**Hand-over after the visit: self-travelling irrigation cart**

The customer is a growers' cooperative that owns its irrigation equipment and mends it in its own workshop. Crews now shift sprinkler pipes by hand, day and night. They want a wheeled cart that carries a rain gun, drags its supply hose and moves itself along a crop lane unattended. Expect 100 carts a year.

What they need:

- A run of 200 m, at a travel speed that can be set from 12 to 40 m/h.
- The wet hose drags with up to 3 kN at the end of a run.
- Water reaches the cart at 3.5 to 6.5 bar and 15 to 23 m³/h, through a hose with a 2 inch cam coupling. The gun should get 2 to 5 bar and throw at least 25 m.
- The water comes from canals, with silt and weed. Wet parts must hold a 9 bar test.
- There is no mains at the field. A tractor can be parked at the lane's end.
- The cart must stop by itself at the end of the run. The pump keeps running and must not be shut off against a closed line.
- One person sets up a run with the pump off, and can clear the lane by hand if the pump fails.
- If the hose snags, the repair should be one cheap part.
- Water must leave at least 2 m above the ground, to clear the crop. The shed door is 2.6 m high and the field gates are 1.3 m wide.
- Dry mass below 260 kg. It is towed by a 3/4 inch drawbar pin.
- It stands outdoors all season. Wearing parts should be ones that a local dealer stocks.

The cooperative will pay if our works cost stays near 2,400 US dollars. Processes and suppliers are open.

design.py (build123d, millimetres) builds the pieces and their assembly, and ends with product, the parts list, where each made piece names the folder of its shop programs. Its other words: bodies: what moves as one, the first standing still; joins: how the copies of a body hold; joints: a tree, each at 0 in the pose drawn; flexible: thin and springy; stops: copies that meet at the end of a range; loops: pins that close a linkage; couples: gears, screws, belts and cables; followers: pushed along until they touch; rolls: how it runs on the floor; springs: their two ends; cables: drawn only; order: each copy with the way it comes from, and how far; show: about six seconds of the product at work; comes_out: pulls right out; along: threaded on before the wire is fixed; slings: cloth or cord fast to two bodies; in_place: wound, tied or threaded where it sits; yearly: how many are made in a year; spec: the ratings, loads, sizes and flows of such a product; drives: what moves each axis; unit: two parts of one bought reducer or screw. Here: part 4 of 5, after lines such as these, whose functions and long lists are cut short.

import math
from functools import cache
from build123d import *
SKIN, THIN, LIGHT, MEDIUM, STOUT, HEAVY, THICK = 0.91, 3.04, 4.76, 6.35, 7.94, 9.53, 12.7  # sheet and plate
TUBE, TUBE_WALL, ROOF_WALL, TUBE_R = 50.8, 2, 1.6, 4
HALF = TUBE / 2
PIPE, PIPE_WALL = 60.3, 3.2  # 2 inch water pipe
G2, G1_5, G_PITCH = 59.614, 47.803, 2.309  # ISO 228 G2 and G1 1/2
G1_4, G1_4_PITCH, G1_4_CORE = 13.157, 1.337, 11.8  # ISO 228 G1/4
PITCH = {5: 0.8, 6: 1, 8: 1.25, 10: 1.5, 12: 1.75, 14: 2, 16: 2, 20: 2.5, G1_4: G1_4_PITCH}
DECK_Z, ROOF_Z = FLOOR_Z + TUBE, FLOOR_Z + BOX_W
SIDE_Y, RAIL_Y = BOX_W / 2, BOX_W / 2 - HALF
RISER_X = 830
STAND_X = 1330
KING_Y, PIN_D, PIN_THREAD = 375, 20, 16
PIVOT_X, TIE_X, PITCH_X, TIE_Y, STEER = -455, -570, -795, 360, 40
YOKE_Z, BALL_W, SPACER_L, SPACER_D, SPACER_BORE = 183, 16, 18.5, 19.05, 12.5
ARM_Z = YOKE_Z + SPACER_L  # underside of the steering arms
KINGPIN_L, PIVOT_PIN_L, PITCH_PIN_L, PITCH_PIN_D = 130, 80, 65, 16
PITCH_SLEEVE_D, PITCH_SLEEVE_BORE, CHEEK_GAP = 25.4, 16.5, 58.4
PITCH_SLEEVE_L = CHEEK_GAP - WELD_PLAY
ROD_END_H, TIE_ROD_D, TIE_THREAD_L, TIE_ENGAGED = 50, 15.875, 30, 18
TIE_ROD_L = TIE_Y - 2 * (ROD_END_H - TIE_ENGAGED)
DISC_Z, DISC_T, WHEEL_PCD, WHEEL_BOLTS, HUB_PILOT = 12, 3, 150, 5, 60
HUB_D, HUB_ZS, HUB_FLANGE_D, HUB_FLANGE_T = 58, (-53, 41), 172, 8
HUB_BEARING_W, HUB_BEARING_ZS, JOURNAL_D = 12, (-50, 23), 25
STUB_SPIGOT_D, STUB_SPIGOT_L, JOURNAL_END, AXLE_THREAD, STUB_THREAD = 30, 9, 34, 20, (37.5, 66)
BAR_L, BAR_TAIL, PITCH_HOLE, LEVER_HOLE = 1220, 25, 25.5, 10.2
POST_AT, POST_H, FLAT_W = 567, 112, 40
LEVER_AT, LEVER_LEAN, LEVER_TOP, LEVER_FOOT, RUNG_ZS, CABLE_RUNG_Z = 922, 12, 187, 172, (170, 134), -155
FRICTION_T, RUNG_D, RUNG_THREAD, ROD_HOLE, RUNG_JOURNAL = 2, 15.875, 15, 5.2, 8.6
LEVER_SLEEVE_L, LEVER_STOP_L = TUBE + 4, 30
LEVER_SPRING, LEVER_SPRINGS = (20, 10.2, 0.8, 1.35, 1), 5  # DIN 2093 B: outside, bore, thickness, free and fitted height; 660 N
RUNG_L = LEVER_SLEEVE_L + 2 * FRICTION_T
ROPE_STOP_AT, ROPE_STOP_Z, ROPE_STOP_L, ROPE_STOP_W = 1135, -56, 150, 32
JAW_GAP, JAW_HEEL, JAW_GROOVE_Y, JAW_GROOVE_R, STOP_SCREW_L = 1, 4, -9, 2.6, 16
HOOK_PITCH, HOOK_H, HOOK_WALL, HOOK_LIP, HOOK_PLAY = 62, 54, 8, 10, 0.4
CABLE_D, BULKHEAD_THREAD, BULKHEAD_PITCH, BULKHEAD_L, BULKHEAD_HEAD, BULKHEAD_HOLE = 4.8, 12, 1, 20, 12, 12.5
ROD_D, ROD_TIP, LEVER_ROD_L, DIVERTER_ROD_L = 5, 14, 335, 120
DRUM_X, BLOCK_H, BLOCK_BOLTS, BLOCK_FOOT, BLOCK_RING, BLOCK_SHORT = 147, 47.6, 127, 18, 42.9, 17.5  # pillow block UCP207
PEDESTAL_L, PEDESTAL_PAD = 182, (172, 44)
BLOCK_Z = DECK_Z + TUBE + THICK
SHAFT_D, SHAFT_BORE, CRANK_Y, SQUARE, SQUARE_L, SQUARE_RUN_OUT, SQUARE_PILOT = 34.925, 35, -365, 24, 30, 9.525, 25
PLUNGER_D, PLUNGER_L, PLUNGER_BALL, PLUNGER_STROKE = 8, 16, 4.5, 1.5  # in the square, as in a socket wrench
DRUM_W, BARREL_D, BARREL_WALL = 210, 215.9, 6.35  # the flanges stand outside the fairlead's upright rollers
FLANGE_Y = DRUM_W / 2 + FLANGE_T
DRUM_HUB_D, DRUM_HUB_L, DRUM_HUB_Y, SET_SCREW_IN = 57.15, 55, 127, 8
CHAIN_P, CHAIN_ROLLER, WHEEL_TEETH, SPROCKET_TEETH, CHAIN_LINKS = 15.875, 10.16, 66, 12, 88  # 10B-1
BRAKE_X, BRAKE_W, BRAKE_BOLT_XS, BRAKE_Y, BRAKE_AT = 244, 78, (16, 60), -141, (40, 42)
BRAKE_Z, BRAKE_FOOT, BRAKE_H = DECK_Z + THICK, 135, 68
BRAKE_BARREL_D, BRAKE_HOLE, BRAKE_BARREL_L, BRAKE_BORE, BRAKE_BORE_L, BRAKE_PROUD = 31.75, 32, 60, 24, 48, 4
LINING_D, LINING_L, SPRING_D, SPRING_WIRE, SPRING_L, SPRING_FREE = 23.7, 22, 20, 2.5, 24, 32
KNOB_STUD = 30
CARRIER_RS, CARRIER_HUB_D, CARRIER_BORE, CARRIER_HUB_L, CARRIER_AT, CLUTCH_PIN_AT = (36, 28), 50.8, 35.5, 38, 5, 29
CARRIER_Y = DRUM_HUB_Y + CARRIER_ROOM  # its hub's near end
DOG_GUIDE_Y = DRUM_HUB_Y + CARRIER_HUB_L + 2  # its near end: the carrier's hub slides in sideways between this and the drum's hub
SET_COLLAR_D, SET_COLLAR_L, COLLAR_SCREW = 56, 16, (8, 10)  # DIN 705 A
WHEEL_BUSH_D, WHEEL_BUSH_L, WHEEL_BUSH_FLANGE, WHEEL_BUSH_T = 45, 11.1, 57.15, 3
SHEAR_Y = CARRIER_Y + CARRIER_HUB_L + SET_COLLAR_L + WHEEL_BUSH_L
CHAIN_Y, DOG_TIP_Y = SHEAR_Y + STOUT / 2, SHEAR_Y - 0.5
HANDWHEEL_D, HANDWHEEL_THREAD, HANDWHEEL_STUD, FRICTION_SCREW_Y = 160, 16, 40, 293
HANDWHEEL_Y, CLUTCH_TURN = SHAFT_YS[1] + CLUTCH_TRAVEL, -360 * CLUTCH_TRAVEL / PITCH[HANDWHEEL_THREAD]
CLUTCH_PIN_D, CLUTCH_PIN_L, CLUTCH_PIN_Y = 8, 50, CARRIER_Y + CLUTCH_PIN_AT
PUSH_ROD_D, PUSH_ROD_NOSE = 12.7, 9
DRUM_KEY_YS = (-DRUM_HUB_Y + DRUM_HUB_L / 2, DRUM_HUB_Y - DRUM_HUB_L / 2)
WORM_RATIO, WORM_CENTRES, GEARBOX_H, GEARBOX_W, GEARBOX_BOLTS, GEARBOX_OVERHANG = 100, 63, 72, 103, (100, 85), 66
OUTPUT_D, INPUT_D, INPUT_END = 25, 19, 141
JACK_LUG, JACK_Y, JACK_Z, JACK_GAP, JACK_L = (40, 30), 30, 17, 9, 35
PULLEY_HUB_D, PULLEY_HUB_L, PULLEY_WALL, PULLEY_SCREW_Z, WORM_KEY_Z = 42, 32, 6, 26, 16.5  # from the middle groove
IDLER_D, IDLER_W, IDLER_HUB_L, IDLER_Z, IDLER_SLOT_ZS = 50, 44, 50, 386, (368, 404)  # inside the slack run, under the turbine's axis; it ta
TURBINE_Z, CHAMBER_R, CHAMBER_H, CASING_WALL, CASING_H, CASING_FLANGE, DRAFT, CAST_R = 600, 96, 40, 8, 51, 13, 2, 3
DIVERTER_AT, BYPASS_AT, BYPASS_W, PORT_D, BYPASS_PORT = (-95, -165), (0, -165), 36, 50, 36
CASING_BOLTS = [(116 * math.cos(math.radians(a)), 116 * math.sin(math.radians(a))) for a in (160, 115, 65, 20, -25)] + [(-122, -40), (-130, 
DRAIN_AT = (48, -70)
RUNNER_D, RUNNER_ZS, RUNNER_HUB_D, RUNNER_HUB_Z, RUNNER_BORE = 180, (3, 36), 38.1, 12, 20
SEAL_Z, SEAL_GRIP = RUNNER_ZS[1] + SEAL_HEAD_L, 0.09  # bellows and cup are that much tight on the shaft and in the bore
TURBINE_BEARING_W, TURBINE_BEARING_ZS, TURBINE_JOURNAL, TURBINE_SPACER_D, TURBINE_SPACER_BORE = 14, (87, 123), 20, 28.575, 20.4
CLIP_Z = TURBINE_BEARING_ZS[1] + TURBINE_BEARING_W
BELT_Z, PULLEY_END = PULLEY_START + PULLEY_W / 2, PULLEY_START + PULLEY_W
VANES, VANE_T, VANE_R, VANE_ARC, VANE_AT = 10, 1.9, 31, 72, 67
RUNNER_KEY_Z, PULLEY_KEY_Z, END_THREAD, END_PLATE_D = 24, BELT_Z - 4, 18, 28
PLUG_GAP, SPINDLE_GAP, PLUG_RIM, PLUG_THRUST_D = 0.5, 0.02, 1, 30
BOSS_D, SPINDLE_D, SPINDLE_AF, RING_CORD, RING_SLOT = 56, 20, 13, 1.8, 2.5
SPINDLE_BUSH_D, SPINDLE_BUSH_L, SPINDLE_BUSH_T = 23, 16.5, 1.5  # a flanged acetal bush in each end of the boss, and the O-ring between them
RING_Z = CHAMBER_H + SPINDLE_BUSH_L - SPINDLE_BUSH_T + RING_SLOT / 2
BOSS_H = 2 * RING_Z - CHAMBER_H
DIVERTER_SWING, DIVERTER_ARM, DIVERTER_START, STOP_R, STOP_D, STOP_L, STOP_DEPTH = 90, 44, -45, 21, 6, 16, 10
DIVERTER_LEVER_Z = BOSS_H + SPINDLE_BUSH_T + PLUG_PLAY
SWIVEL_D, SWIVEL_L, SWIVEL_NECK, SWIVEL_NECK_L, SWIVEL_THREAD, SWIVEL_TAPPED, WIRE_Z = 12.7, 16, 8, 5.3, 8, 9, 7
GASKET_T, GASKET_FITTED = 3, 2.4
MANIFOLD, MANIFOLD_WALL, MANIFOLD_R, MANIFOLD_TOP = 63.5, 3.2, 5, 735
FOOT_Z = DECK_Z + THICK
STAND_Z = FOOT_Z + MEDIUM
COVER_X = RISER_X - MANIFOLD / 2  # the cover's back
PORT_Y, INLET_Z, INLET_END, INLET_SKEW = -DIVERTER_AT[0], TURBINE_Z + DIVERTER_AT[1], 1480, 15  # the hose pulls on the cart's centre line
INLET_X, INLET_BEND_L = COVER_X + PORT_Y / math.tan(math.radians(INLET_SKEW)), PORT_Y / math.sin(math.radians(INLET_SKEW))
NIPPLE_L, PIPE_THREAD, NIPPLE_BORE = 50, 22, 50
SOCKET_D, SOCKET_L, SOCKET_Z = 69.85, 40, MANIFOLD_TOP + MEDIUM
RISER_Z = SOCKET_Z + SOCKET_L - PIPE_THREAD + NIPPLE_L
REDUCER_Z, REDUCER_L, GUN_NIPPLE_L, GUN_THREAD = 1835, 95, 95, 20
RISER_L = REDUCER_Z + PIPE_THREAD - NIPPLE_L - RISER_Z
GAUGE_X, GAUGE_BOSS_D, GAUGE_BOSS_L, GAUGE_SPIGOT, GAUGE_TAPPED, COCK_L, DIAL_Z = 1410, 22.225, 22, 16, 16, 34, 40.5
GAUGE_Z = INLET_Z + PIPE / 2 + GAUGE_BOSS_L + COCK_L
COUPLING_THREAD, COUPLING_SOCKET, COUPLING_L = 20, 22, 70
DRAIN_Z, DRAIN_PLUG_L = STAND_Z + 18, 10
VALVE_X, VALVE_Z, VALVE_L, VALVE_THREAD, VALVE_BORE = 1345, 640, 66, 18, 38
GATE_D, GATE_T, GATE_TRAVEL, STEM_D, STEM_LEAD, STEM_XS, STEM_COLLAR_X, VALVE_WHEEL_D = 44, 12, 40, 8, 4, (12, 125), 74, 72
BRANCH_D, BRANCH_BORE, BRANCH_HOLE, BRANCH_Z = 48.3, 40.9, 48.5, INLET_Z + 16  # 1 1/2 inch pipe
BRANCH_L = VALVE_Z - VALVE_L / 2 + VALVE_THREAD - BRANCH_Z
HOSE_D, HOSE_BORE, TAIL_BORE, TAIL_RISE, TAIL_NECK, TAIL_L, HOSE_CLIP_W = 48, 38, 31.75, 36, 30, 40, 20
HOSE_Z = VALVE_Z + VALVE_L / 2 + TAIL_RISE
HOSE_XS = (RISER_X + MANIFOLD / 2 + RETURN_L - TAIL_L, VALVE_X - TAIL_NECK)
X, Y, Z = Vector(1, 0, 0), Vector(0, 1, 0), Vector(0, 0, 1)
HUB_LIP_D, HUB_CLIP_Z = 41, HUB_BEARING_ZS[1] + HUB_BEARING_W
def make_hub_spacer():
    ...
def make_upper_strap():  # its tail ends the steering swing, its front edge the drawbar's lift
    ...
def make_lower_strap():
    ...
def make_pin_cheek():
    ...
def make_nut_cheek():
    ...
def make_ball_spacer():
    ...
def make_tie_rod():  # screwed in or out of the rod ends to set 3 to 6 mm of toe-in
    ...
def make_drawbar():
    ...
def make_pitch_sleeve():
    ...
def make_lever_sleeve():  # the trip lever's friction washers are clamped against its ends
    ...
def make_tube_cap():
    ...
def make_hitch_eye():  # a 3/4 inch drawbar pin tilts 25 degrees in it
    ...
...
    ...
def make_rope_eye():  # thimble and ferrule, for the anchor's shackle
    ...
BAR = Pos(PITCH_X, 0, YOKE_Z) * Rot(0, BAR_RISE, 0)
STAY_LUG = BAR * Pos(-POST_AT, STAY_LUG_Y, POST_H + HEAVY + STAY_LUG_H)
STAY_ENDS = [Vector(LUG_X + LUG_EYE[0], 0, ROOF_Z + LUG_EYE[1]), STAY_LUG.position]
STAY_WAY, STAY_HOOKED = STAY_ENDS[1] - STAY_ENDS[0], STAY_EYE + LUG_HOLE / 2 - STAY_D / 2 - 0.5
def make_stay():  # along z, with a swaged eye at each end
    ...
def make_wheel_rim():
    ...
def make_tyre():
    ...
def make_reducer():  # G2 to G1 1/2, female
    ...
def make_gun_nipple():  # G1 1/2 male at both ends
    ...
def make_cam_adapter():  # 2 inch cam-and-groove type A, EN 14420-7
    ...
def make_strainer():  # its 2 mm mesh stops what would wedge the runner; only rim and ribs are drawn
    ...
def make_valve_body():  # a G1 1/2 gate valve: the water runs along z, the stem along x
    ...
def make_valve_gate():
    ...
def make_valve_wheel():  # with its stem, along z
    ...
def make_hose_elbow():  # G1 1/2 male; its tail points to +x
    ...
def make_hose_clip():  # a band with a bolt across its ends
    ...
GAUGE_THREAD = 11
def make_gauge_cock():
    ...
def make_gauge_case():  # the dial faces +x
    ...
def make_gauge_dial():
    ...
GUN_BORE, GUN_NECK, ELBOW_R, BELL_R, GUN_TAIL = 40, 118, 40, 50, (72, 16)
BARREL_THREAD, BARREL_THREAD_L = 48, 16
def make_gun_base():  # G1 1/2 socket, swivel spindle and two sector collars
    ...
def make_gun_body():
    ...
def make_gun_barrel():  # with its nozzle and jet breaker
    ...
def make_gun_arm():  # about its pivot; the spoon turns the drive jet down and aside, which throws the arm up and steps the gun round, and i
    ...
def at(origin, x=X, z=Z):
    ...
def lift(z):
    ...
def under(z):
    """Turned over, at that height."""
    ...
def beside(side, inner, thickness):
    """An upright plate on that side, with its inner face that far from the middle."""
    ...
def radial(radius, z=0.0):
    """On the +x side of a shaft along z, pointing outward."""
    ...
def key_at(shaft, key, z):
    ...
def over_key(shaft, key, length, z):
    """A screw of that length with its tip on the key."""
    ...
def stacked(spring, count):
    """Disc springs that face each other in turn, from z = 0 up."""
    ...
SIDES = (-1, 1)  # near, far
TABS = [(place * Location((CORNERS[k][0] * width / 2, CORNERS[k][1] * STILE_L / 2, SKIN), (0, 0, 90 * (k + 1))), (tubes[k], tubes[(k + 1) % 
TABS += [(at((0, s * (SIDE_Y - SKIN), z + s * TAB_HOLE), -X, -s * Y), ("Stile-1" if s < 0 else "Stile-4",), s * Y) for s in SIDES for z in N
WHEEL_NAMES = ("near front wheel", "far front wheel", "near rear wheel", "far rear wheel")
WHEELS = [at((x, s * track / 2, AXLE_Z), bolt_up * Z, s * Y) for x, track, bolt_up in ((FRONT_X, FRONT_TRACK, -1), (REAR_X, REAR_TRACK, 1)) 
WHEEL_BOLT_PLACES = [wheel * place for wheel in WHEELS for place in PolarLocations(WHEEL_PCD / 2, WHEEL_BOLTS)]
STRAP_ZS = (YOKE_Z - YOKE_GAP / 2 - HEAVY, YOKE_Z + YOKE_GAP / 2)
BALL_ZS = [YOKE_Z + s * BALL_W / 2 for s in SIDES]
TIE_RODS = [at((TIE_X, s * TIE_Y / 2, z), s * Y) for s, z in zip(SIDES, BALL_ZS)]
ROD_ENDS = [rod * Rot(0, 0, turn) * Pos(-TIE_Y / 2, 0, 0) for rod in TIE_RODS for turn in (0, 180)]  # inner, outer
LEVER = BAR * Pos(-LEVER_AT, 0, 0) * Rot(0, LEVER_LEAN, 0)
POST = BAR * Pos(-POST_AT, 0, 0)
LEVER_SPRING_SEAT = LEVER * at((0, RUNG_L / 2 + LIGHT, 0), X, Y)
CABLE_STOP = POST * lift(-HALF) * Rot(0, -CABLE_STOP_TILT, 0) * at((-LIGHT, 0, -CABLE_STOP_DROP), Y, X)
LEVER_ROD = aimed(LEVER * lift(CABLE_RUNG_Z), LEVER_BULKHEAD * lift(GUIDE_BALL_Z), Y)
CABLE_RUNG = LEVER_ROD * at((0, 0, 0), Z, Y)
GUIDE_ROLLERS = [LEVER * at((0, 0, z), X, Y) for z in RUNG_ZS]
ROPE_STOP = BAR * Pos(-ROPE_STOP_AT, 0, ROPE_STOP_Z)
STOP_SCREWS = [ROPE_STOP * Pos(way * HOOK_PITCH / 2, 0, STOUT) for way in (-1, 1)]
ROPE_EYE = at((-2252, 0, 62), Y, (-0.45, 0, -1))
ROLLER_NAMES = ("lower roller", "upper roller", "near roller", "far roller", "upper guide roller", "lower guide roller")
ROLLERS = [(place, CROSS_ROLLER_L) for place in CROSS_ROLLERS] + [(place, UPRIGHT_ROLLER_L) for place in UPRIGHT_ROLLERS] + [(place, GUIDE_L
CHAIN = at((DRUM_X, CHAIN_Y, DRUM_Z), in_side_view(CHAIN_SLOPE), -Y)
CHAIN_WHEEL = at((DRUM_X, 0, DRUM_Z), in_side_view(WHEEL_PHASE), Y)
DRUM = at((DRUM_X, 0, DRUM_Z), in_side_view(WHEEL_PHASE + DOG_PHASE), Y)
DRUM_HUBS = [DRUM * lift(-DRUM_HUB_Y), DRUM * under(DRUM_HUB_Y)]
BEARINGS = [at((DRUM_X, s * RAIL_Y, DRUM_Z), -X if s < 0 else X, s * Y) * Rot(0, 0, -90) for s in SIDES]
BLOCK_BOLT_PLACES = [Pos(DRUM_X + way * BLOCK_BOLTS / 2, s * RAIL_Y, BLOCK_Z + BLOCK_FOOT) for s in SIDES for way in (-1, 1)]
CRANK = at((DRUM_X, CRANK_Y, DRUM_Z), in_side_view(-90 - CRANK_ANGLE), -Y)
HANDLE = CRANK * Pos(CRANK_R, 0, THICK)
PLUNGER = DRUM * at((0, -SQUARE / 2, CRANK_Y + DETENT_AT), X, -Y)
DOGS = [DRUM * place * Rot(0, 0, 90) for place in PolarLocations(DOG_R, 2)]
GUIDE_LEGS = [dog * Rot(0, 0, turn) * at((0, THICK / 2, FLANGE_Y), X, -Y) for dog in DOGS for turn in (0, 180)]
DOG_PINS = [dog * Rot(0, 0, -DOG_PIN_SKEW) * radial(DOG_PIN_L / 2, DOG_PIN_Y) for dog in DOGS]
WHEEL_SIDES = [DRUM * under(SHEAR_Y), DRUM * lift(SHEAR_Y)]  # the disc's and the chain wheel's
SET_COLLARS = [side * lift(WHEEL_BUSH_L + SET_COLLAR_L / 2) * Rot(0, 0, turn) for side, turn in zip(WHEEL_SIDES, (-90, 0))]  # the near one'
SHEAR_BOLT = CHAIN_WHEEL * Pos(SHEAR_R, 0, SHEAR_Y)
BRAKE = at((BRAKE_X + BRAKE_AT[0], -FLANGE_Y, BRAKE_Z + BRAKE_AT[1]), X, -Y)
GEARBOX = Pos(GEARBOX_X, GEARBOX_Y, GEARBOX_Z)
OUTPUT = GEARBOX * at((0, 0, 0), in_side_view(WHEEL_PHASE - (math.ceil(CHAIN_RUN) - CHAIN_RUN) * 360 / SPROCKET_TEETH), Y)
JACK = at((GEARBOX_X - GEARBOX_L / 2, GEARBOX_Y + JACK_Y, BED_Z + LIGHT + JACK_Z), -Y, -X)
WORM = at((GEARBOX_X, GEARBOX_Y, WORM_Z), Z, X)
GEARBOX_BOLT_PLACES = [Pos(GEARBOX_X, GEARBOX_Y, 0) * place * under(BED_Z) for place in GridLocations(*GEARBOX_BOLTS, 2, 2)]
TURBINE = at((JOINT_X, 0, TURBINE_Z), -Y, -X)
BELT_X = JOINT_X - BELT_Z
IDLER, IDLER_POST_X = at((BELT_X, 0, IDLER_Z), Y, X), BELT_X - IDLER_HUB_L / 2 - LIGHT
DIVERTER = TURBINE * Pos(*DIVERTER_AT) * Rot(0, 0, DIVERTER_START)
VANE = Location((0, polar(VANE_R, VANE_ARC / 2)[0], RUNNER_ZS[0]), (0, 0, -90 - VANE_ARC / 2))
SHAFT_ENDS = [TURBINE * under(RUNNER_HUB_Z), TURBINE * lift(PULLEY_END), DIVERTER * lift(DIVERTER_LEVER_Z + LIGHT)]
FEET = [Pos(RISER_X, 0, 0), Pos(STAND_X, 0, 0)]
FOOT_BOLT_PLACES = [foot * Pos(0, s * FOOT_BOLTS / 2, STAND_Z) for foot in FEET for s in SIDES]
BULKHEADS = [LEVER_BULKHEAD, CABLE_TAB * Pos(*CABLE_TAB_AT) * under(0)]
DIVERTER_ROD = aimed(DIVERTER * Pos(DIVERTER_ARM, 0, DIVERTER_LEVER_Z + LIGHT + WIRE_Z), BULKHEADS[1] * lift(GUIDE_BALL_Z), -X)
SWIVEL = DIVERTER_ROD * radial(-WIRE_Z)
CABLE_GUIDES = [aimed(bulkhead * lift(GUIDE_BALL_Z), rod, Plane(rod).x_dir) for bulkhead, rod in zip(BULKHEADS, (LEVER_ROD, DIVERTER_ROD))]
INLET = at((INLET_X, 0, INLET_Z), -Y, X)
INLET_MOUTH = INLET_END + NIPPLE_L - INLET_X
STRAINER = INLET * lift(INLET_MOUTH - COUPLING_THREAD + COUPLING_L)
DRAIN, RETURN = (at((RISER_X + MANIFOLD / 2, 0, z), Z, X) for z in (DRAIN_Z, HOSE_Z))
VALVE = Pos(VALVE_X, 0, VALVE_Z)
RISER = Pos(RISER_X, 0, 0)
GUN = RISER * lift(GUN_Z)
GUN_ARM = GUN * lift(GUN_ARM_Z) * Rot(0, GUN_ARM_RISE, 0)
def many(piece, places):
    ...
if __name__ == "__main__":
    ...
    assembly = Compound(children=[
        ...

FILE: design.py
        *many(inner_ring(JOURNAL_D, HUB_BEARING_W), [wheel * lift(z) for wheel in WHEELS for z in HUB_BEARING_ZS]),  # Hub bearing inner ring
        *many(outer_ring(JOURNAL_D, HUB_BEARING_W), [wheel * lift(z) for wheel in WHEELS for z in HUB_BEARING_ZS]),  # Hub bearing outer ring
        *many(make_hub_spacer(), [wheel * lift(HUB_BEARING_ZS[0] + HUB_BEARING_W) for wheel in WHEELS]),  # Hub spacer
        *many(circlip(), [wheel * lift(HUB_CLIP_Z) for wheel in WHEELS] + [TURBINE * lift(CLIP_Z)]),  # Circlip
        *many(washer(*WASHER[AXLE_THREAD]), [wheel * lift(HUB_CLIP_Z) for wheel in WHEELS]),  # Axle washer
        *many(lock_nut(AXLE_THREAD), [wheel * lift(HUB_CLIP_Z + WASHER[AXLE_THREAD][2]) for wheel in WHEELS]),  # Axle nut
        *many(make_wheel_rim(), WHEELS),  # Wheel rim
        *many(make_tyre(), [at(wheel.position, X, Y) for wheel in WHEELS]),  # Tyre
        *many(hex_bolt(10, 25), [place * under(DISC_Z - HUB_FLANGE_T) for place in WHEEL_BOLT_PLACES]),  # Wheel bolt
        *many(lock_nut(10), [place * lift(DISC_Z + DISC_T) for place in WHEEL_BOLT_PLACES]),  # Wheel nut
        # Yoke and tie rods
        Pos(PIVOT_X, 0, STRAP_ZS[0]) * make_lower_strap(),  # Lower strap-1
        Pos(PIVOT_X, 0, STRAP_ZS[1]) * make_upper_strap(),  # Upper strap-1
        Pos(PITCH_X, 0, YOKE_Z) * beside(-1, CHEEK_GAP / 2, MEDIUM) * make_pin_cheek(),  # Pin cheek-1
        Pos(PITCH_X, 0, YOKE_Z) * beside(1, CHEEK_GAP / 2, MEDIUM) * make_nut_cheek(),  # Nut cheek-1
        Pos(PIVOT_X, 0, STRAP_ZS[0] + HEAVY) * shoulder_screw(PIN_D, PIVOT_PIN_L),  # Steering pin-1
        *many(make_tie_rod(), [rod * at((TIE_THREAD_L - TIE_ROD_L / 2, 0, 0), Z, X) for rod in TIE_RODS]),  # Tie rod
        *many(make_rod_end_body(), ROD_ENDS),  # Rod end body
        *many(make_rod_end_ball(), ROD_ENDS),  # Rod end ball
        *many(thin_nut(12), [end * radial(ROD_END_H) for end in ROD_ENDS]),  # Jam nut
        *many(make_ball_spacer(), [Pos(TIE_X, 0, STRAP_ZS[0] + HEAVY), Pos(TIE_X, 0, STRAP_ZS[1] - SPACER_L), Pos(TIE_X, -TIE_Y, YOKE_Z)]),  # Ball spacer
        Pos(TIE_X, TIE_Y, YOKE_Z + BALL_W) * washer(*WASHER[12]),  # Ball washer-1
        Pos(TIE_X, 0, STRAP_ZS[1] + HEAVY) * hex_bolt(12, 110),  # Yoke bolt-1
        Pos(TIE_X, -TIE_Y, ARM_Z + HEAVY) * hex_bolt(12, 60),  # Near arm bolt-1
        Pos(TIE_X, TIE_Y, ARM_Z + HEAVY) * hex_bolt(12, 45),  # Far arm bolt-1
        *many(lock_nut(12), [Pos(TIE_X, 0, 0) * under(STRAP_ZS[0])] + [Pos(TIE_X, s * TIE_Y, 0) * under(z - BALL_W / 2) for s, z in zip(SIDES, BALL_ZS)]),  # Tie nut
        # Drawbar and trip lever
        BAR * make_drawbar(),  # Drawbar-1
        BAR * beside(1, -PITCH_SLEEVE_L / 2, PITCH_SLEEVE_L) * make_pitch_sleeve(),  # Pitch sleeve-1
        LEVER * beside(1, -LEVER_SLEEVE_L / 2, LEVER_SLEEVE_L) * make_lever_sleeve(),  # Lever sleeve-1
        at((PITCH_X, CHEEK_GAP / 2, YOKE_Z), X, -Y) * shoulder_screw(PITCH_PIN_D, PITCH_PIN_L),  # Pitch pin-1
        at((PITCH_X, CHEEK_GAP / 2 + MEDIUM, YOKE_Z), X, Y) * thin_nut(12),  # Pitch nut-1
        *many(make_tube_cap(), [BAR * at((-BAR_L, 0, 0), Y, -X), BAR * at((BAR_TAIL, 0, 0), Y, X)] + [at((TUBE + PEDESTAL_L, s * RAIL_Y, DECK_Z + HALF), Y, X) for s in SIDES]),  # Tube cap
        BAR * Pos(-BAR_L - LIGHT, 0, TUBE_R - HALF) * make_hitch_eye(),  # Hitch eye-1
        *many(make_post_flat(), [POST * beside(s, HALF, LIGHT) for s in SIDES]),  # Post flat
        POST * lift(POST_H) * make_post_cap(),  # Post cap-1
        CABLE_STOP * make_cable_stop(),  # Cable stop-1
        BAR * Pos(-LEVER_AT, 0, 0) * beside(1, HALF, HEAVY) * make_lever_stop(),  # Lever stop-1
        STAY_LUG * beside(1, -MEDIUM / 2, MEDIUM) * make_stay_lug(),  # Stay lug-1
        at(STAY_ENDS[0], STAY_WAY.cross(Z), STAY_WAY) * make_stay(),  # Stay-1
        *many(make_stop_hook(), [BAR * at((k * HOOK_PITCH - ROPE_STOP_AT - MEDIUM / 2, 0, 0), Y, X) for k in (-1, 0, 1)]),  # Stop hook
        ROPE_STOP * lift(-STOUT) * make_rope_stop(),  # Rope stop-1
        ROPE_STOP * Location((0, 0, STOUT), (0, 180, 0)) * make_stop_cap(),  # Stop cap-1
        *many(hex_bolt(6, STOP_SCREW_L), STOP_SCREWS),  # Stop screw
        ROPE_EYE * make_rope_eye(),  # Rope eye-1
        *many(make_lever_flat(), [LEVER * beside(s, RUNG_L / 2, LIGHT) for s in SIDES]),  # Lever flat
        *many(make_lever_rung(), [place * lift(-RUNG_L / 2) for place in GUIDE_ROLLERS]),  # Lever rung
        *many(make_guide_roller(), GUIDE_ROLLERS),  # Guide roller
        CABLE_RUNG * Rot(90, 0, 0) * make_cable_rung(),  # Cable rung-1
        *many(hex_bolt(6, 16), [LEVER * at((0, s * (RUNG_L / 2 + LIGHT), z), X, s * Y) for s in SIDES for z in RUNG_ZS]),  # Rung screw
        *many(set_screw(5, 6), [CABLE_RUNG * lift(ROD_D / 2 + 6), SWIVEL * lift(WIRE_Z + ROD_D / 2 + 6)]),  # Wire screw
        *many(washer(*WASHER[10]), [LEVER * beside(s, LEVER_SLEEVE_L / 2, FRICTION_T) for s in SIDES]),  # Friction washer
        LEVER * at((0, -RUNG_L / 2 - LIGHT, 0), X, -Y) * hex_bolt(10, 90),  # Lever bolt-1
        *many(disc_spring(*LEVER_SPRING), [LEVER_SPRING_SEAT * place for place in stacked(LEVER_SPRING, LEVER_SPRINGS)]),  # Lever spring
        LEVER_SPRING_SEAT * lift(LEVER_SPRINGS * LEVER_SPRING[4]) * lock_nut(10),  # Lever nut-1
        # Drum, clutch, crank and brake
        DRUM * make_drum_shaft(),  # Drum shaft-1
        DRUM * make_drum_barrel(),  # Drum barrel-1
        DRUM * under(-DRUM_W / 2) * make_drum_flange(),  # Drum flange-1
        DRUM * lift(DRUM_W / 2) * make_drive_flange(),  # Drive flange-1
        *many(make_dog_guide(), [dog * lift(DOG_GUIDE_Y) for dog in DOGS]),  # Dog guide
        *many(make_guide_leg(), GUIDE_LEGS),  # Guide leg
        *many(make_drum_hub(), DRUM_HUBS),  # Drum hub
        *many(parallel_key("drum"), [DRUM * key_at(SHAFT_D, "drum", y) for y in DRUM_KEY_YS]),  # Drum key
        *many(set_screw(6, 8), [hub * over_key(SHAFT_D, "drum", 8, SET_SCREW_IN) for hub in DRUM_HUBS] + [bearing * radial(SHAFT_D / 2 + 8, BLOCK_SCREW_Z) for bearing in BEARINGS]),  # Drum set screw
        DRUM * make_haul_rope(),  # Haul rope-1
        *many(make_pillow_block_housing(), [Pos(DRUM_X, s * RAIL_Y, BLOCK_Z) for s in SIDES]),  # Pillow block housing
        *many(make_pillow_block_outer_ring(), BEARINGS),  # Pillow block outer ring
        *many(make_pillow_block_inner_ring(), BEARINGS),  # Pillow block inner ring
        *many(washer(*WASHER[14]), BLOCK_BOLT_PLACES),  # Block washer
        *many(hex_bolt(14, 35), [place * lift(WASHER[14][2]) for place in BLOCK_BOLT_PLACES]),  # Block bolt
        CHAIN_WHEEL * lift(SHEAR_Y) * make_chain_wheel(),  # Chain wheel-1
        CHAIN_WHEEL * lift(SHEAR_Y - STOUT) * make_clutch_disc(),  # Clutch disc-1
        SHEAR_BOLT * under(-STOUT) * hex_bolt(6, 25),  # Shear bolt-1
        SHEAR_BOLT * lift(STOUT) * lock_nut(6),  # Shear nut-1
        *many(make_wheel_bush(), [side * lift(WHEEL_BUSH_L - WHEEL_BUSH_T) for side in WHEEL_SIDES]),  # Wheel bush
        *many(make_set_collar(), SET_COLLARS),  # Set collar
        *many(set_screw(*COLLAR_SCREW), [collar * radial(SHAFT_D / 2 + COLLAR_SCREW[1]) for collar in SET_COLLARS]),  # Collar screw

        DRUM * lift(CARRIER_Y) * make_carrier_hub(),  # Carrier hub-1
        DRUM * lift(CARRIER_Y + CARRIER_AT) * make_dog_carrier(),  # Dog carrier-1
        *many(make_clutch_dog(), [dog * lift(DOG_TIP_Y) for dog in DOGS]),  # Clutch dog
        *many(make_dog_pin(), DOG_PINS),  # Dog pin
        *many(make_clutch_spring(), [dog * lift(FLANGE_Y) for dog in DOGS]),  # Clutch spring
        DRUM * at((0, CLUTCH_PIN_L / 2, CLUTCH_PIN_Y), X, Y) * make_clutch_pin(),  # Clutch pin-1
        DRUM * lift(CLUTCH_PIN_Y - PUSH_ROD_NOSE) * make_push_rod(),  # Push rod-1
        DRUM * lift(HANDWHEEL_Y) * make_clutch_handwheel(),  # Clutch handwheel-1
        DRUM * radial(HANDWHEEL_THREAD / 2, FRICTION_SCREW_Y) * make_friction_screw(),  # Friction screw-1
        DRUM * lift(CRANK_Y) * make_crank_boss(),  # Crank boss-1
        CRANK * make_crank_arm(),  # Crank arm-1
        PLUNGER * make_plunger_body(),  # Plunger body-1
        PLUNGER * make_plunger_ball(),  # Plunger ball-1
        HANDLE * make_handle_spindle(),  # Handle spindle-1
        HANDLE * make_handle_grip(),  # Handle grip-1
        Pos(BRAKE_X, BRAKE_Y, BRAKE_Z) * make_brake_bracket(),  # Brake bracket-1
        BRAKE * lift(BRAKE_PROUD) * make_brake_barrel(),  # Brake barrel-1
        BRAKE * make_brake_lining(),  # Brake lining-1
        BRAKE * lift(LINING_L) * make_brake_spring(),  # Brake spring-1
        BRAKE * lift(LINING_L + SPRING_L) * make_spring_seat(),  # Spring seat-1
        BRAKE * lift(BRAKE_PROUD + BRAKE_BARREL_L) * thin_nut(6),  # Brake nut-1
        BRAKE * lift(LINING_L + SPRING_L + LIGHT + KNOB_STUD) * make_star_knob(),  # Star knob-1
        *many(hex_bolt(8, 16), [Pos(BRAKE_X + x, -RAIL_Y, BRAKE_Z + LIGHT) for x in BRAKE_BOLT_XS]),  # Brake screw
        # Gearing
        CHAIN * make_drive_chain(),  # Drive chain-1
        GEARBOX * make_gearbox_case(),  # Gearbox case-1
        OUTPUT * make_gearbox_output(),  # Gearbox output-1
        WORM * make_gearbox_worm(),  # Gearbox worm-1
        *many(washer(*WASHER[8]), GEARBOX_BOLT_PLACES),  # Gearbox washer
        *many(hex_bolt(8, 20), [place * lift(WASHER[8][2]) for place in GEARBOX_BOLT_PLACES]),  # Gearbox bolt
        JACK * lift(JACK_L) * hex_bolt(10, JACK_L),  # Jack screw-1
        JACK * lift(JACK_GAP + THICK) * thin_nut(10),  # Jack nut-1
        OUTPUT * lift(GEARBOX_OVERHANG) * make_sprocket(),  # Sprocket-1
        OUTPUT * key_at(OUTPUT_D, "sprocket", SPROCKET_KEY_Z) * parallel_key("sprocket"),  # Sprocket key-1
        WORM * lift(PULLEY_Z) * make_large_pulley(),  # Large pulley-1
        TURBINE * lift(BELT_Z) * make_small_pulley(),  # Small pulley-1
        *many(parallel_key("pulley"), [WORM * key_at(INPUT_D, "pulley", PULLEY_Z + WORM_KEY_Z), TURBINE * key_at(TURBINE_JOURNAL, "pulley", PULLEY_KEY_Z)]),  # Pulley key
        *many(set_screw(6, 8), [OUTPUT * over_key(OUTPUT_D, "sprocket", 8, GEARBOX_OVERHANG + SPROCKET_SCREW_Z), WORM * over_key(INPUT_D, "pulley", 8, PULLEY_Z + PULLEY_SCREW_Z)]),  # Gear set screw
        at((BELT_X, 0, TURBINE_Z), Y, X) * make_v_belt(),  # V-belt-1
        IDLER * make_idler_hub(),  # Idler hub-1
        IDLER * make_idler_pulley(),  # Idler pulley-1
        IDLER * lift(IDLER_HUB_L / 2) * hex_bolt(10, 70),  # Idler bolt-1
        IDLER * under(IDLER_POST_X - BELT_X) * washer(*WASHER[10]),  # Idler washer-1
        IDLER * under(IDLER_POST_X - BELT_X - WASHER[10][2]) * lock_nut(10),  # Idler nut-1
        # Turbine
        TURBINE * make_turbine_casing(),  # Turbine casing-1
        TURBINE * under(RUNNER_ZS[1]) * make_runner_disc(),  # Runner disc-1
        TURBINE * lift(RUNNER_HUB_Z) * make_runner_hub(),  # Runner hub-1
        *many(make_runner_vane(), [TURBINE * place * VANE for place in PolarLocations(VANE_AT, VANES)]),  # Runner vane
        TURBINE * make_turbine_shaft(),  # Turbine shaft-1
        TURBINE * key_at(RUNNER_BORE, "runner", RUNNER_KEY_Z) * parallel_key("runner"),  # Runner key-1
        TURBINE * lift(RUNNER_ZS[1]) * make_seal_head(),  # Seal head-1
        TURBINE * lift(SEAL_Z) * make_seal_seat(),  # Seal seat-1
        *many(inner_ring(TURBINE_JOURNAL, TURBINE_BEARING_W), [TURBINE * lift(z) for z in TURBINE_BEARING_ZS]),  # Turbine bearing inner ring
        *many(outer_ring(TURBINE_JOURNAL, TURBINE_BEARING_W), [TURBINE * lift(z) for z in TURBINE_BEARING_ZS]),  # Turbine bearing outer ring
        TURBINE * lift(TURBINE_BEARING_ZS[0] + TURBINE_BEARING_W) * make_turbine_spacer(),  # Turbine spacer-1
        TURBINE * lift(CLIP_Z) * make_pulley_spacer(),  # Pulley spacer-1
        *many(make_end_plate(), SHAFT_ENDS),  # End plate
        *many(hex_bolt(8, 20), [end * lift(LIGHT) for end in SHAFT_ENDS]),  # End screw
        DIVERTER * make_diverter_plug(),  # Diverter plug-1
        *many(flanged_bush(SPINDLE_D + 0.06, SPINDLE_BUSH_D + 0.06, SPINDLE_BUSH_L, PLUG_THRUST_D, SPINDLE_BUSH_T), [DIVERTER * under(CHAMBER_H), DIVERTER * lift(BOSS_H)]),  # Diverter bush
        DIVERTER * lift(RING_Z) * make_o_ring(),  # Diverter O-ring-1
        DIVERTER * lift(DIVERTER_LEVER_Z) * make_diverter_lever(),  # Diverter lever-1
        TURBINE * Pos(DIVERTER_AT[0] - STOP_R, DIVERTER_AT[1], BOSS_H - STOP_DEPTH) * dowel(STOP_D, STOP_L),  # Stop pin-1
        SWIVEL * make_wire_swivel(),  # Wire swivel-1
        SWIVEL * under(-SWIVEL_NECK_L) * lock_nut(6),  # Swivel nut-1
        TURBINE * lift(-GASKET_FITTED) * make_turbine_gasket(),  # Turbine gasket-1
        TURBINE * lift(-GASKET_FITTED - HEAVY) * make_turbine_cover(),  # Turbine cover-1
        *many(cap_screw(8, 25), [TURBINE * Pos(*centre, CASING_FLANGE - SPOT_DEPTH) for centre in CASING_BOLTS]),  # Casing screw
        # Pipework and gun
        at((RISER_X, 0, STAND_Z), Z, -X) * make_manifold(),  # Manifold-1
        RISER * lift(MANIFOLD_TOP) * make_manifold_cap(),  # Manifold cap-1
        RISER * lift(SOCKET_Z) * make_riser_socket(),  # Riser socket-1
        *many(make_pipe_foot(), [foot * lift(FOOT_Z) for foot in FEET]),  # Pipe foot
        at((STAND_X, MEDIUM / 2, STAND_Z), X, -Y) * make_pipe_stand(),  # Pipe stand-1
        *many(make_cable_bulkhead(), BULKHEADS),  # Cable bulkhead
        *many(thin_nut(BULKHEAD_THREAD), [place * under(-LIGHT) for place in BULKHEADS]),  # Bulkhead nut
        *many(make_cable_guide(), CABLE_GUIDES),  # Cable guide
        LEVER_ROD * cable_rod(LEVER_ROD_L),  # Lever rod-1
        DIVERTER_ROD * cable_rod(DIVERTER_ROD_L),  # Diverter rod-1
        *many(washer(*WASHER[10]), FOOT_BOLT_PLACES),  # Foot washer
        *many(hex_bolt(10, 20), [place * lift(WASHER[10][2]) for place in FOOT_BOLT_PLACES]),  # Foot bolt
        Location((COVER_X, PORT_Y, INLET_Z), (0, 0, -INLET_SKEW)) * at((0, 0, 0), -Y, X) * make_inlet_bend(),  # Inlet bend-1
        INLET * make_inlet_pipe(),  # Inlet pipe-1
        *many(make_weld_nipple(), [INLET * lift(INLET_END - INLET_X), RISER * under(RISER_Z), RISER * lift(RISER_Z + RISER_L)]),  # Weld nipple
        STRAINER * make_strainer(),  # Strainer-1
        INLET * lift(INLET_MOUTH - COUPLING_THREAD) * make_cam_adapter(),  # Cam adapter-1
        *many(make_gauge_boss(), [Pos(GAUGE_X, 0, INLET_Z + PIPE / 2), DRAIN]),  # Gauge boss
        *many(make_drain_plug(), [DRAIN * lift(GAUGE_BOSS_L), TURBINE * Pos(*DRAIN_AT) * under(-GASKET_FITTED - DRAIN_PLUG_L)]),  # Drain plug
        Pos(GAUGE_X, 0, GAUGE_Z - COCK_L) * make_gauge_cock(),  # Gauge cock-1
        Pos(GAUGE_X, 0, GAUGE_Z) * make_gauge_case(),  # Gauge case-1
        at((GAUGE_X + 12.5, 0, GAUGE_Z + DIAL_Z), -Z, X) * make_gauge_dial(),  # Gauge dial-1
        Pos(VALVE_X, 0, BRANCH_Z) * make_valve_branch(),  # Valve branch-1
        VALVE * make_valve_body(),  # Valve body-1
        VALVE * make_valve_gate(),  # Valve gate-1
        VALVE * radial(0) * make_valve_wheel(),  # Valve wheel-1
        at((VALVE_X, 0, VALVE_Z + VALVE_L / 2), -X) * make_hose_elbow(),  # Hose elbow-1
        RETURN * make_return_tail(),  # Return tail-1
        at((HOSE_XS[0], 0, HOSE_Z), Z, X) * washer(HOSE_BORE, HOSE_D, HOSE_XS[1] - HOSE_XS[0]),  # Bypass hose-1
        *many(make_hose_clip(), [at((x + way * TAIL_L / 2, 0, HOSE_Z), Z, X) for x, way in zip(HOSE_XS, (1, -1))]),  # Hose clip
        RISER * lift(RISER_Z) * make_riser_pipe(),  # Riser pipe-1
        RISER * lift(REDUCER_Z) * make_reducer(),  # Reducer-1
        RISER * lift(REDUCER_Z + REDUCER_L - GUN_THREAD) * make_gun_nipple(),  # Gun nipple-1
        GUN * make_gun_base(),  # Gun base-1
        GUN * make_gun_body(),  # Gun body-1
        GUN * make_gun_barrel(),  # Gun barrel-1
        GUN_ARM * make_gun_arm(),  # Gun arm-1
    ])


# ======== The product
STEEL, STRONG, SHEET, STAINLESS = "mild steel S235", "structural steel S355", "steel DC01", "stainless steel 304"
SILVER, BLUE, OLIVE, BLACK, ZINC, FLAKE, GALVANISED = "#a9b0a6 paint", "#1560c8 paint", "#7d8a2a paint", "black paint", "zinc steel", "zinc flake steel", "galvanised zinc steel"
A2 = {"material": "stainless steel A2", "finish": "stainless steel"}
GUN_GREEN, RIM_GREEN = "#1f9a55 paint", "#0f5c2a paint"


def made(material, finish, *names, **more):
    return {name: {"folder": name.lower().replace(" ", "_"), "material": material, "finish": finish, **more} for name in names}


def standard(size, *names, **more):
    return {name: {"bought": size, **more} for name in names}


def unit(sold_as, **parts):
    """The parts of a bought unit, each as (material, finish, grams) and then its threads."""
    return {name.replace("_", " "): {"bought": sold_as, "material": material, "finish": finish, "grams": grams, **({"threads": threads} if threads else {})} for name, (material, finish, grams, *threads) in parts.items()}


def thread(male, d, start, end, pitch=None):
    along = lambda p: list(p) if isinstance(p, tuple) else [0, 0, p]
    return {"male": male, "d": d, "pitch": pitch or PITCH[d], "from": along(start), "to": along(end)}


def copies(name, *numbers):
    return [f"{name}-{n}" for n in numbers]


def ones(*names):
    return [f"{name}-1" for name in names]


def span(name, first, last):
    return copies(name, *range(first, last + 1))


def join(how, one, *others):
    return [[one, other, how] for other in others]


def hinge(name, on, place, axis, **more):
    return {"name": name, "type": "hinge", "on": on, "moves": name, "at": list(place.position), "axis": list(axis), **more}


def slide(name, on, place, axis, **more):
    return {**hinge(name, on, place, axis, **more), "type": "slide"}


def put(names, way, travel):
    return {"put": [names] if isinstance(names, str) else names, "from": list(way), "travel": travel}


def group(name, first, *steps):
    return {"group": name, "steps": [{"put": [first] if isinstance(first, str) else first}, *steps]}


def point(body, place, offset, way):
    """A point of a cable, given in a piece's own directions."""
    spot = (place * Pos(*offset)).position
    return [body, list(spot), list(((place * Pos(*(Vector(offset) + Vector(way)))).position - spot).normalized())]


HERE = Location()
FORWARD, BAR_UP = -Plane(BAR).x_dir, Plane(BAR).z_dir
KEY_WAY, PIN_WAY = Plane(DRUM).x_dir, Plane(DRUM).y_dir


def hub_steps(k):
    """Builds hub k with its bearings, and fits it."""
    out, rings = Plane(WHEELS[k - 1]).z_dir, lambda n: [f"Hub bearing inner ring-{n}", f"Hub bearing outer ring-{n}"]
    return [group(f"hub {k}", f"Wheel hub-{k}", put(rings(2 * k - 1), out, 110), put(f"Hub spacer-{k}", out, 100), put(rings(2 * k), out, 40), put(f"Circlip-{k}", out, 20), put(span("Wheel bolt", 5 * k - 4, 5 * k), -out, 90)),
            put(f"@hub {k}", out, 130), put(f"Axle washer-{k}", out, 40), put(f"Axle nut-{k}", out, 40)]


def wheel_steps(k):
    out = Plane(WHEELS[k - 1]).z_dir
    return [put([f"Wheel rim-{k}", f"Tyre-{k}"], out, 150), put(span("Wheel nut", 5 * k - 4, 5 * k), out, 80)]


def knuckle_steps(k):
    """Welds knuckle k, and hangs it on its kingpin."""
    out = SIDES[k - 1] * Y
    return [group(f"knuckle {k}", f"Knuckle web-{k}", put(f"Stub axle-{k}", out, 30), put([f"Knuckle lug-{k}", f"Steering arm-{k}"], -out, 30)),
            put(f"@knuckle {k}", out, 100), put(f"Kingpin-{k}", Z, 170), put(f"Pivot nut-{k}", -Z, 30)]


def tie_rod_steps(k):
    out, (inner, outer) = SIDES[k - 1] * Y, (2 * k - 1, 2 * k)
    rod_end = lambda n: [f"Rod end body-{n}", f"Rod end ball-{n}"]
    return [group(f"tie rod {k}", f"Tie rod-{k}", put(f"Jam nut-{inner}", -out, 40), put(f"Jam nut-{outer}", out, 40), put(rod_end(inner), -out, 30), put(rod_end(outer), out, 30)),
            {"put": [f"@tie rod {k}"], "path": [[-40, 0, 0], list(150 * out)]}]


def roller_steps(k, *more):
    axis = Plane(ROLLERS[k - 1][0]).z_dir
    return group(ROLLER_NAMES[k - 1], ROLLER_TUBES[k - 1], put(f"Roller bush-{2 * k - 1}", -axis, 30), put(f"Roller bush-{2 * k}", axis, 30), *more)


def by_side(name, travel):
    """Tabs and their screws go in from outside, one face of the box at a time."""
    return [put([f"{name}-{n}" for n, (_, _, out) in enumerate(TABS, 1) if (out - way).length < 0.01], way, travel) for way in (-Y, Y, Z, X)]


ROLLER_TUBES = span("Cross roller", 1, 2) + span("Upright roller", 1, 2) + span("Guide roller", 1, 2)

product = {
    "name": "Travelling irrigation cart with rain gun",
    "yearly": 100,
    "pieces": {
        **made(STEEL, SILVER, "Top rail", "End rail", "Stile", "Pedestal", "Bearing pad", "Bolt pad", "Brake seat", "Bed packer", "Gearbox bed", "Rope guard", "Jack lug", "Idler post", "Cable tab", "Riser collar", "Roof lug", "Panel tab", "Axle hanger", "Rear axle",
               "Axle beam", "Beam cap", "Beam doubler", "Rail gusset", "Axle leg", "Pivot plate", "Kingpin sleeve", "Pivot sleeve", "Fairlead cheek", "Roller shelf", "Roller lug",
               "Lower strap", "Upper strap", "Pin cheek", "Nut cheek", "Pitch sleeve", "Lever sleeve", "Tube cap", "Hitch eye", "Post cap", "Stay lug", "Cable stop", "Lever stop", "Lever flat", "Crank boss", "Crank arm"),
        **made(STRONG, SILVER, "Bottom rail", "Stub axle", "Knuckle web", "Knuckle lug", "Steering arm", "Drawbar", "Post flat"),
        **made(STEEL, "#7a5a32 paint", "Stop hook", "Rope stop", "Stop cap"),
        **made(SHEET, BLUE, "Near arch panel", "Far arch panel", "Plain panel", "Riser panel", "Tail panel", "Nose skin", "Nose side"),
        **made(STEEL, ZINC, "Cross roller", "Upright roller", "Hub spacer", "Ball spacer", "Cable rung", "Spring seat", "Turbine spacer", "Pulley spacer", "Diverter lever"),
        **made("steel C45", ZINC, "Cross roller pin", "Upright roller pin", "Lever rung", "Guide roller", "Tie rod", "Drum shaft", "Chain wheel"),
        **made(STRONG, OLIVE, "Drum barrel", "Drum hub", "Drum flange", "Drive flange"), **made(STRONG, ZINC, "Clutch disc", "Clutch dog", "Dog carrier", "Carrier hub"),
        **made(STEEL, BLACK, "Brake bracket"), **made(STEEL, BLACK, "Brake barrel", threads=[thread(False, 6, BRAKE_BORE_L, BRAKE_BARREL_L)]),
        **made(STEEL, GALVANISED, "Turbine cover", "Manifold", "Manifold cap", "Pipe foot", "Pipe stand", "Inlet bend", "Inlet pipe", "Gauge boss", "Return tail", "Riser pipe"),
        **made(STEEL, GALVANISED, "Valve branch", threads=[thread(True, G1_5, BRANCH_SHOULDER + 4, BRANCH_L, G_PITCH)]),
        **made(STEEL, GALVANISED, "Weld nipple", threads=[thread(True, G2, NIPPLE_L - PIPE_THREAD, NIPPLE_L, G_PITCH)]),
        **made(STEEL, GALVANISED, "Riser socket", threads=[thread(False, G2, SOCKET_L - PIPE_THREAD, SOCKET_L, G_PITCH)]),
        **made("cast iron", "#1c3a24 paint", "Wheel hub"),
        **made("aluminium A356", "aluminium", "Turbine casing", "Large pulley"), **made("aluminium 6061-T6", "aluminium", "Small pulley"),
        **made("stainless steel 303", "stainless steel", "Turbine shaft", "Diverter plug", "Wire swivel"),
        **made(STAINLESS, "stainless steel", "Brake spring", "Clutch spring", "Runner disc", "Runner hub", "Runner vane", "End plate"),
        **made("phosphor bronze", "bronze", "Wheel bush", "Push rod"),
        **made("phenolic laminate", "brown plastic", "Brake lining"),
        **made("rubber EPDM", "black rubber", "Turbine gasket"),
        **made(STRONG, OLIVE, "Dog guide", "Guide leg"),
        # Every screw in a tapped hole that has no lock nut goes in with medium thread lock, and every pipe thread with sealant.
        **standard("ISO7380 M6x8", "Panel screw", **A2), **standard("ISO4017 M8x20", "End screw", **A2), **standard("ISO4762 M8x25", "Casing screw", **A2),
        **standard("ISO4017 M6x16", "Rung screw", "Stop screw"), **standard("ISO4017 M6x25", "Shear bolt"), **standard("ISO4017 M8x16", "Brake screw"), **standard("ISO4017 M8x20", "Gearbox bolt"),
        **standard("ISO4017 M10x20", "Foot bolt"), **standard("ISO4017 M10x25", "Wheel bolt"), **standard("ISO4017 M10x35", "Jack screw"), **standard("ISO4017 M10x70", "Idler bolt"),
        **standard("ISO4017 M14x35", "Block bolt"), **standard("ISO4017 M12x45", "Far arm bolt"), **standard("ISO4017 M12x60", "Near arm bolt"), **standard("ISO4017 M12x110", "Yoke bolt"),
        **standard("ISO4026 M5x6", "Wire screw", **A2), **standard("ISO4026 M6x8", "Drum set screw", "Gear set screw", **A2), **standard("ISO4026 M8x10", "Collar screw", **A2),
        **standard("ISO7040 M6", "Swivel nut", **A2), **standard("ISO7040 M6", "Shear nut"), **standard("ISO7040 M10", "Roller nut", "Lever nut", "Wheel nut", "Idler nut"), **standard("ISO7040 M12", "Tie nut"), **standard("ISO7040 M20", "Axle nut"),
        **standard("ISO4035 M6", "Brake nut"), **standard("ISO4035 M10", "Jack nut"), **standard("ISO4035 M12", "Jam nut", "Pitch nut"), **standard("ISO4035 M12x1", "Bulkhead nut"), **standard("ISO4035 M16", "Pivot nut"),
        **standard("ISO7089 M8", "Gearbox washer"), **standard("ISO7089 M10", "Roller washer", "Foot washer", "Idler washer"), **standard("ISO7089 M12", "Ball washer", **A2), **standard("ISO7089 M14", "Block washer"),
        **standard("NYLON M10", "Friction washer"), **standard("ISO2338 6x16", "Stop pin", **A2),
        **standard("BEARING 6005", "Hub bearing inner ring", "Hub bearing outer ring"), **standard("BEARING 6204", "Turbine bearing inner ring", "Turbine bearing outer ring"),  # all sealed on both sides, 2RS
        "Diverter O-ring": {"bought": "ORING 20x1.8", "material": "rubber EPDM"},
        **unit("flanged plain bush 20 x 23 x 16.5, flange 30, acetal", Diverter_bush=("acetal (POM)", "dark grey plastic", 3)),
        **unit("small washer ISO 7092 M20, 21 x 34 x 3, zinc-plated", Axle_washer=(ZINC, ZINC, 13)),
        **unit("disc spring DIN 2093 B, 20 x 10.2 x 0.8, stainless, free height 1.35, 660 N as fitted", Lever_spring=("stainless spring steel 301", "stainless steel", 1.5)),
        **unit("ball plunger M8 x 16, slot, stainless, 15 to 30 N", Plunger_body=("stainless steel 303", "stainless steel", 4.8, thread(True, PLUNGER_D, -PLUNGER_L, 0)), Plunger_ball=("stainless steel 420", "stainless steel", 0.37)),
        **unit("set screw with nylon tip M6 x 8, socket 3, stainless", Friction_screw=("stainless steel A2", "stainless steel", 0.9, thread(True, 6, FRICTION_TIP[1], FRICTION_SCREW_L))),
        **unit("set collar DIN 705 A 35, 35 x 56 x 16, zinc-plated", Set_collar=(ZINC, ZINC, 180, thread(False, COLLAR_SCREW[0], (SET_COLLAR_D / 2, 0, 0), (SHAFT_D / 2, 0, 0)))),
        **unit("slotted spring pin ISO 8752 8 x 50, heavy duty, 42.76 kN", Clutch_pin=("spring steel", ZINC, 11.2)),
        **unit("slotted spring pin ISO 8752 6 x 50, heavy duty, 26.04 kN, zinc flake", Dog_pin=("spring steel", FLAKE, 6.6)),
        **unit("solid disc handwheel 160, M16 x 40 stud 8.8, zinc-plated", Clutch_handwheel=("bakelite on a steel hub and stud", "black plastic", 395, thread(True, HANDWHEEL_THREAD, 0, -HANDWHEEL_STUD))),
        **unit("taper screw plug DIN906 R1/4, stainless, hexagon socket 7", Drain_plug=(STAINLESS, "stainless steel", 8, thread(True, G1_4, 0, -DRAIN_PLUG_L))),
        "Circlip": {"bought": "bore circlip DIN 472 47 x 1.75, groove 49.5 x 1.85", "material": "spring steel", "finish": "blackened spring steel", "grams": 6.5, "flexible": True},
        **unit("hexagon bolt with a plain shank, ISO 4014 M10 x 90, 8.8, zinc-plated", Lever_bolt=("bolt steel 23MnB4", ZINC, 65, thread(True, 10, -64, -90))),
        **unit("parallel key DIN6885 A 10 x 8 x 50, steel C45", Drum_key=("steel C45", "bright steel", 30)),
        **unit("parallel key DIN6885 A 8 x 7 x 25, steel C45", Sprocket_key=("steel C45", "bright steel", 10)),
        **unit("parallel key DIN6885 A 6 x 6 x 25, steel C45", Pulley_key=("steel C45", "bright steel", 7)),
        **unit("parallel key DIN6885 A 6 x 6 x 16, stainless A4", Runner_key=("stainless steel 316", "stainless steel", 4)),
        **unit("shoulder screw 20 x 130, M16, zinc flake ISO 10683", Kingpin=("alloy steel 12.9", FLAKE, 420, thread(True, 16, 0, -22))),
        **unit("shoulder screw 20 x 80, M16, zinc flake ISO 10683", Steering_pin=("alloy steel 12.9", FLAKE, 297, thread(True, 16, 0, -22))),
        **unit("shoulder screw 16 x 65, M12, zinc flake ISO 10683", Pitch_pin=("alloy steel 12.9", FLAKE, 150, thread(True, 12, 0, -18))),
        **unit("flanged sintered bush ISO 2795, 20 x 24 x 20, flange 28 x 2", Pivot_bush=("sintered bronze SINT-A50, oil-soaked", "bronze", 21)),
        **unit("flanged sintered bush 1/2 x 3/4 x 5/8 inch", Roller_bush=("sintered bronze SINT-A50, oil-soaked", "bronze", 21)),
        **unit("rod end bearing SI12 T/K, ISO 12240-4, M12 female", Rod_end_body=(ZINC, ZINC, 90, thread(False, 12, (ROD_END_H, 0, 0), (ROD_END_H - 22, 0, 0))), Rod_end_ball=("bearing steel", "chrome", 26)),
        **unit("thimble and pressed ferrule for 5 mm wire rope", Rope_eye=(ZINC, ZINC, 25)),

        **unit("push-pull cable, 65 stroke, with a 5 mm rod in a swivelling guide tube and an M12 x 1 bulkhead at each end", Cable_bulkhead=("brass", "brass", 42, thread(True, BULKHEAD_THREAD, 0, -BULKHEAD_L, BULKHEAD_PITCH)),
               Cable_guide=("brass", "brass", 16), Lever_rod=(STAINLESS, "stainless steel", 52), Diverter_rod=(STAINLESS, "stainless steel", 19)),
        **unit("star knob 32, M6x30 stud, DIN 6336", Star_knob=("PA6-GF30 on a steel stud", "black plastic", 18, thread(True, 6, 0, -KNOB_STUD))),
        **unit("revolving handle 30 x 90, M10", Handle_spindle=(ZINC, ZINC, 90, thread(True, 10, 0, -THICK)), Handle_grip=("PA6-GF30", "black plastic", 60)),
        **unit("pillow block ball bearing UCP207-22, sealed both sides, shaft 1 3/8 inch, 47.6 high, bolts 127 apart", Pillow_block_housing=("cast iron", "#1c2f55 paint", 1120), Pillow_block_outer_ring=("bearing steel 100Cr6", "blackened steel", 264),
               Pillow_block_inner_ring=("bearing steel 100Cr6", "bright steel", 216, thread(False, 6, (BLOCK_RIM / 2, 0, BLOCK_SCREW_Z), (SHAFT_D / 2, 0, BLOCK_SCREW_Z)))),
        **unit(f"roller chain 10B-1, simplex, {CHAIN_LINKS} pitches", Drive_chain=("steel", "grey steel", 1327)),
        **unit(f"sprocket 10B-1, {SPROCKET_TEETH} teeth, bore 25, keyway 8", Sprocket=("steel C45", "steel", 320, thread(False, 6, (SPROCKET_HUB / 2, 0, SPROCKET_SCREW_Z), (OUTPUT_D / 2, 0, SPROCKET_SCREW_Z)))),
        "V-belt": {"bought": "link V-belt Z, 10 x 6, shortened link by link to 980", "material": "rubber", "finish": "black rubber", "grams": 64, "flexible": True},
        **unit("flat idler pulley 50 x 44 on two sealed ball bearings, bore 10", Idler_hub=(ZINC, ZINC, 150), Idler_pulley=("PA6-GF30", "black plastic", 75)),
        **unit(f"worm gearbox size 63, right-hand, {WORM_RATIO} to 1, 135 N m, with input and output shafts", Gearbox_case=("aluminium A380", "#35589a paint", 3900, *[thread(False, 8, (p.position.X, p.position.Y, -GEARBOX_H), (p.position.X, p.position.Y, 20 - GEARBOX_H)) for p in GridLocations(*GEARBOX_BOLTS, 2, 2)]),
               Gearbox_output=("steel with a bronze worm wheel", "bright steel", 2200), Gearbox_worm=("case-hardening steel 16MnCr5", "bright steel", 900)),
        **unit("mechanical face seal for a 28 mm shaft, head 47 x 26.5 as fitted, seat 43 x 7.5, silicon carbide on silicon carbide, EPDM bellows and cup, 10 bar", Seal_head=("stainless steel 316", "stainless steel", 80), Seal_seat=("silicon carbide", "grey steel", 15)),
        **unit("galvanised steel wire rope 5 mm 7 x 19, 210 m, 15 kN, with end ferrule", Haul_rope=("galvanised steel wire rope", ZINC, 19950)),
        "Stay": {"bought": "steel cord 3 mm 7 x 7, 1450 long, with two swaged eyes and a clip on its tail", "material": "galvanised steel cord", "finish": "grey steel", "grams": 70, "flexible": True},
        **unit("wheel 4.00-10, lugged pneumatic tyre on a five-hole steel rim, 450 x 112, 200 kg", Wheel_rim=(SHEET, RIM_GREEN, 2200), Tyre=("rubber NR", "black rubber", 3300)),
        **unit("galvanised reducing socket G2 to G1 1/2", Reducer=("galvanised malleable iron", GALVANISED, 720, thread(False, G2, 0, PIPE_THREAD, G_PITCH), thread(False, G1_5, REDUCER_L - GUN_THREAD, REDUCER_L, G_PITCH))),
        **unit("galvanised barrel nipple G1 1/2 x 95", Gun_nipple=("galvanised steel DX51D", GALVANISED, 350, thread(True, G1_5, 0, PIPE_THREAD, G_PITCH), thread(True, G1_5, GUN_NIPPLE_L - PIPE_THREAD, GUN_NIPPLE_L, G_PITCH))),
        **unit("cam-and-groove adapter type A, 2 inch, G2 female", Cam_adapter=("aluminium A356", "aluminium", 230, thread(False, G2, 0, COUPLING_SOCKET, G_PITCH))),
        **unit("conical strainer for a 2 inch cam coupling, rim 60, 250 long, 2 mm stainless mesh", Strainer=(STAINLESS, "stainless steel", 90)),
        **unit("brass gate valve G1 1/2, female, 16 bar, ten turns", Valve_body=("brass", "brass", 720, *[thread(False, G1_5, way * (VALVE_L / 2 - VALVE_THREAD - 1), way * VALVE_L / 2, G_PITCH) for way in (-1, 1)]),
               Valve_gate=("brass", "brass", 120, thread(False, STEM_D, (-GATE_D / 2, 0, 0), (GATE_D / 2, 0, 0), STEM_LEAD / 2)), Valve_wheel=("brass", "#c0281e paint", 110, thread(True, STEM_D, STEM_XS[0], STEM_COLLAR_X - 4, STEM_LEAD / 2))),
        **unit("elbow hose tail G1 1/2 male, hose 38, 10 bar", Hose_elbow=("PP-GF30", "black plastic", 80, thread(True, G1_5, 0, -VALVE_THREAD, G_PITCH))),
        "Bypass hose": {"bought": "reinforced water hose 38 x 48, EPDM, 10 bar, 440 long", "material": "rubber EPDM", "finish": "black rubber", "grams": 380},
        **unit("bolted hose clip 48 to 51, band 20, stainless", Hose_clip=(STAINLESS, "stainless steel", 60)),
        **unit("gauge cock G1/4, male and female", Gauge_cock=("brass", "brass", 85, thread(True, G1_4, 0, -GAUGE_THREAD, G1_4_PITCH), thread(False, G1_4, COCK_L - GAUGE_THREAD - 2, COCK_L, G1_4_PITCH))),
        **unit("glycerine-filled water gauge, 63 mm dial, 10 bar, bottom entry G1/4", Gauge_case=("brass", BLACK, 115, thread(True, G1_4, 0, -GAUGE_THREAD, G1_4_PITCH)), Gauge_dial=("aluminium", "white paint", 4)),
        **unit("rain gun G1 1/2, 14 mm main and 8 mm drive nozzle, 2 to 5 bar, with sector reverse and friction brake", Gun_base=("brass", "#3d4a30 paint", 1100, thread(False, G1_5, 0, GUN_THREAD, G_PITCH)),
               Gun_body=("aluminium A356", GUN_GREEN, 1500, thread(False, BARREL_THREAD, GUN_NECK - BARREL_THREAD_L, GUN_NECK, 2)),
               Gun_barrel=("aluminium A356", "aluminium", 1060, thread(True, BARREL_THREAD, GUN_NECK, GUN_NECK - BARREL_THREAD_L, 2)), Gun_arm=("aluminium A356", GUN_GREEN, 1300)),
    },
    "bodies": {
        "frame": [],
        **{name: copies("Knuckle web", k) + copies("Knuckle lug", k) + copies("Steering arm", k) + copies("Kingpin", k) + copies("Pivot nut", k) + copies("Stub axle", k) + copies("Hub spacer", k) + copies("Axle washer", k) + copies("Axle nut", k)
           + span("Hub bearing inner ring", 2 * k - 1, 2 * k) + copies("Rod end ball", 2 * k) + copies("Tie nut", k + 1) + fixing
           for k, name, fixing in ((1, "near knuckle", ["Near arm bolt-1", "Ball spacer-3"]), (2, "far knuckle", ["Far arm bolt-1", "Ball washer-1"]))},
        **{name: [f"{piece}-{k}" for piece in ("Wheel hub", "Wheel rim", "Tyre", "Circlip")] + span("Hub bearing outer ring", 2 * k - 1, 2 * k) + span("Wheel bolt", 5 * k - 4, 5 * k) + span("Wheel nut", 5 * k - 4, 5 * k) for k, name in enumerate(WHEEL_NAMES, 1)},
        "steering": ones("Lower strap", "Upper strap", "Pin cheek", "Nut cheek", "Steering pin", "Yoke bolt", "Tie nut", "Pitch pin", "Pitch nut") + ["Pivot nut-3"] + span("Ball spacer", 1, 2) + copies("Rod end ball", 1, 3),
        **{name: copies("Tie rod", k) + span("Rod end body", 2 * k - 1, 2 * k) + span("Jam nut", 2 * k - 1, 2 * k) for k, name in ((1, "near tie rod"), (2, "far tie rod"))},
        "drawbar": ones("Drawbar", "Pitch sleeve", "Lever sleeve", "Hitch eye", "Post cap", "Stay lug", "Cable stop", "Lever stop", "Cable bulkhead", "Bulkhead nut", "Rope stop", "Stop cap", "Rope eye")
        + span("Tube cap", 1, 2) + span("Post flat", 1, 2) + span("Stop hook", 1, 3) + span("Stop screw", 1, 2),
        "trip lever": span("Lever flat", 1, 2) + span("Lever rung", 1, 2) + span("Rung screw", 1, 4) + span("Friction washer", 1, 2) + span("Lever spring", 1, LEVER_SPRINGS) + ones("Lever bolt", "Lever nut"),
        "cable rung": ones("Cable rung", "Wire screw", "Lever rod"),
        "lever guide": ["Cable guide-1"],
        **{name: [tube] + span("Roller bush", 2 * k - 1, 2 * k) for k, (name, tube) in enumerate(zip(ROLLER_NAMES, ROLLER_TUBES), 1)},
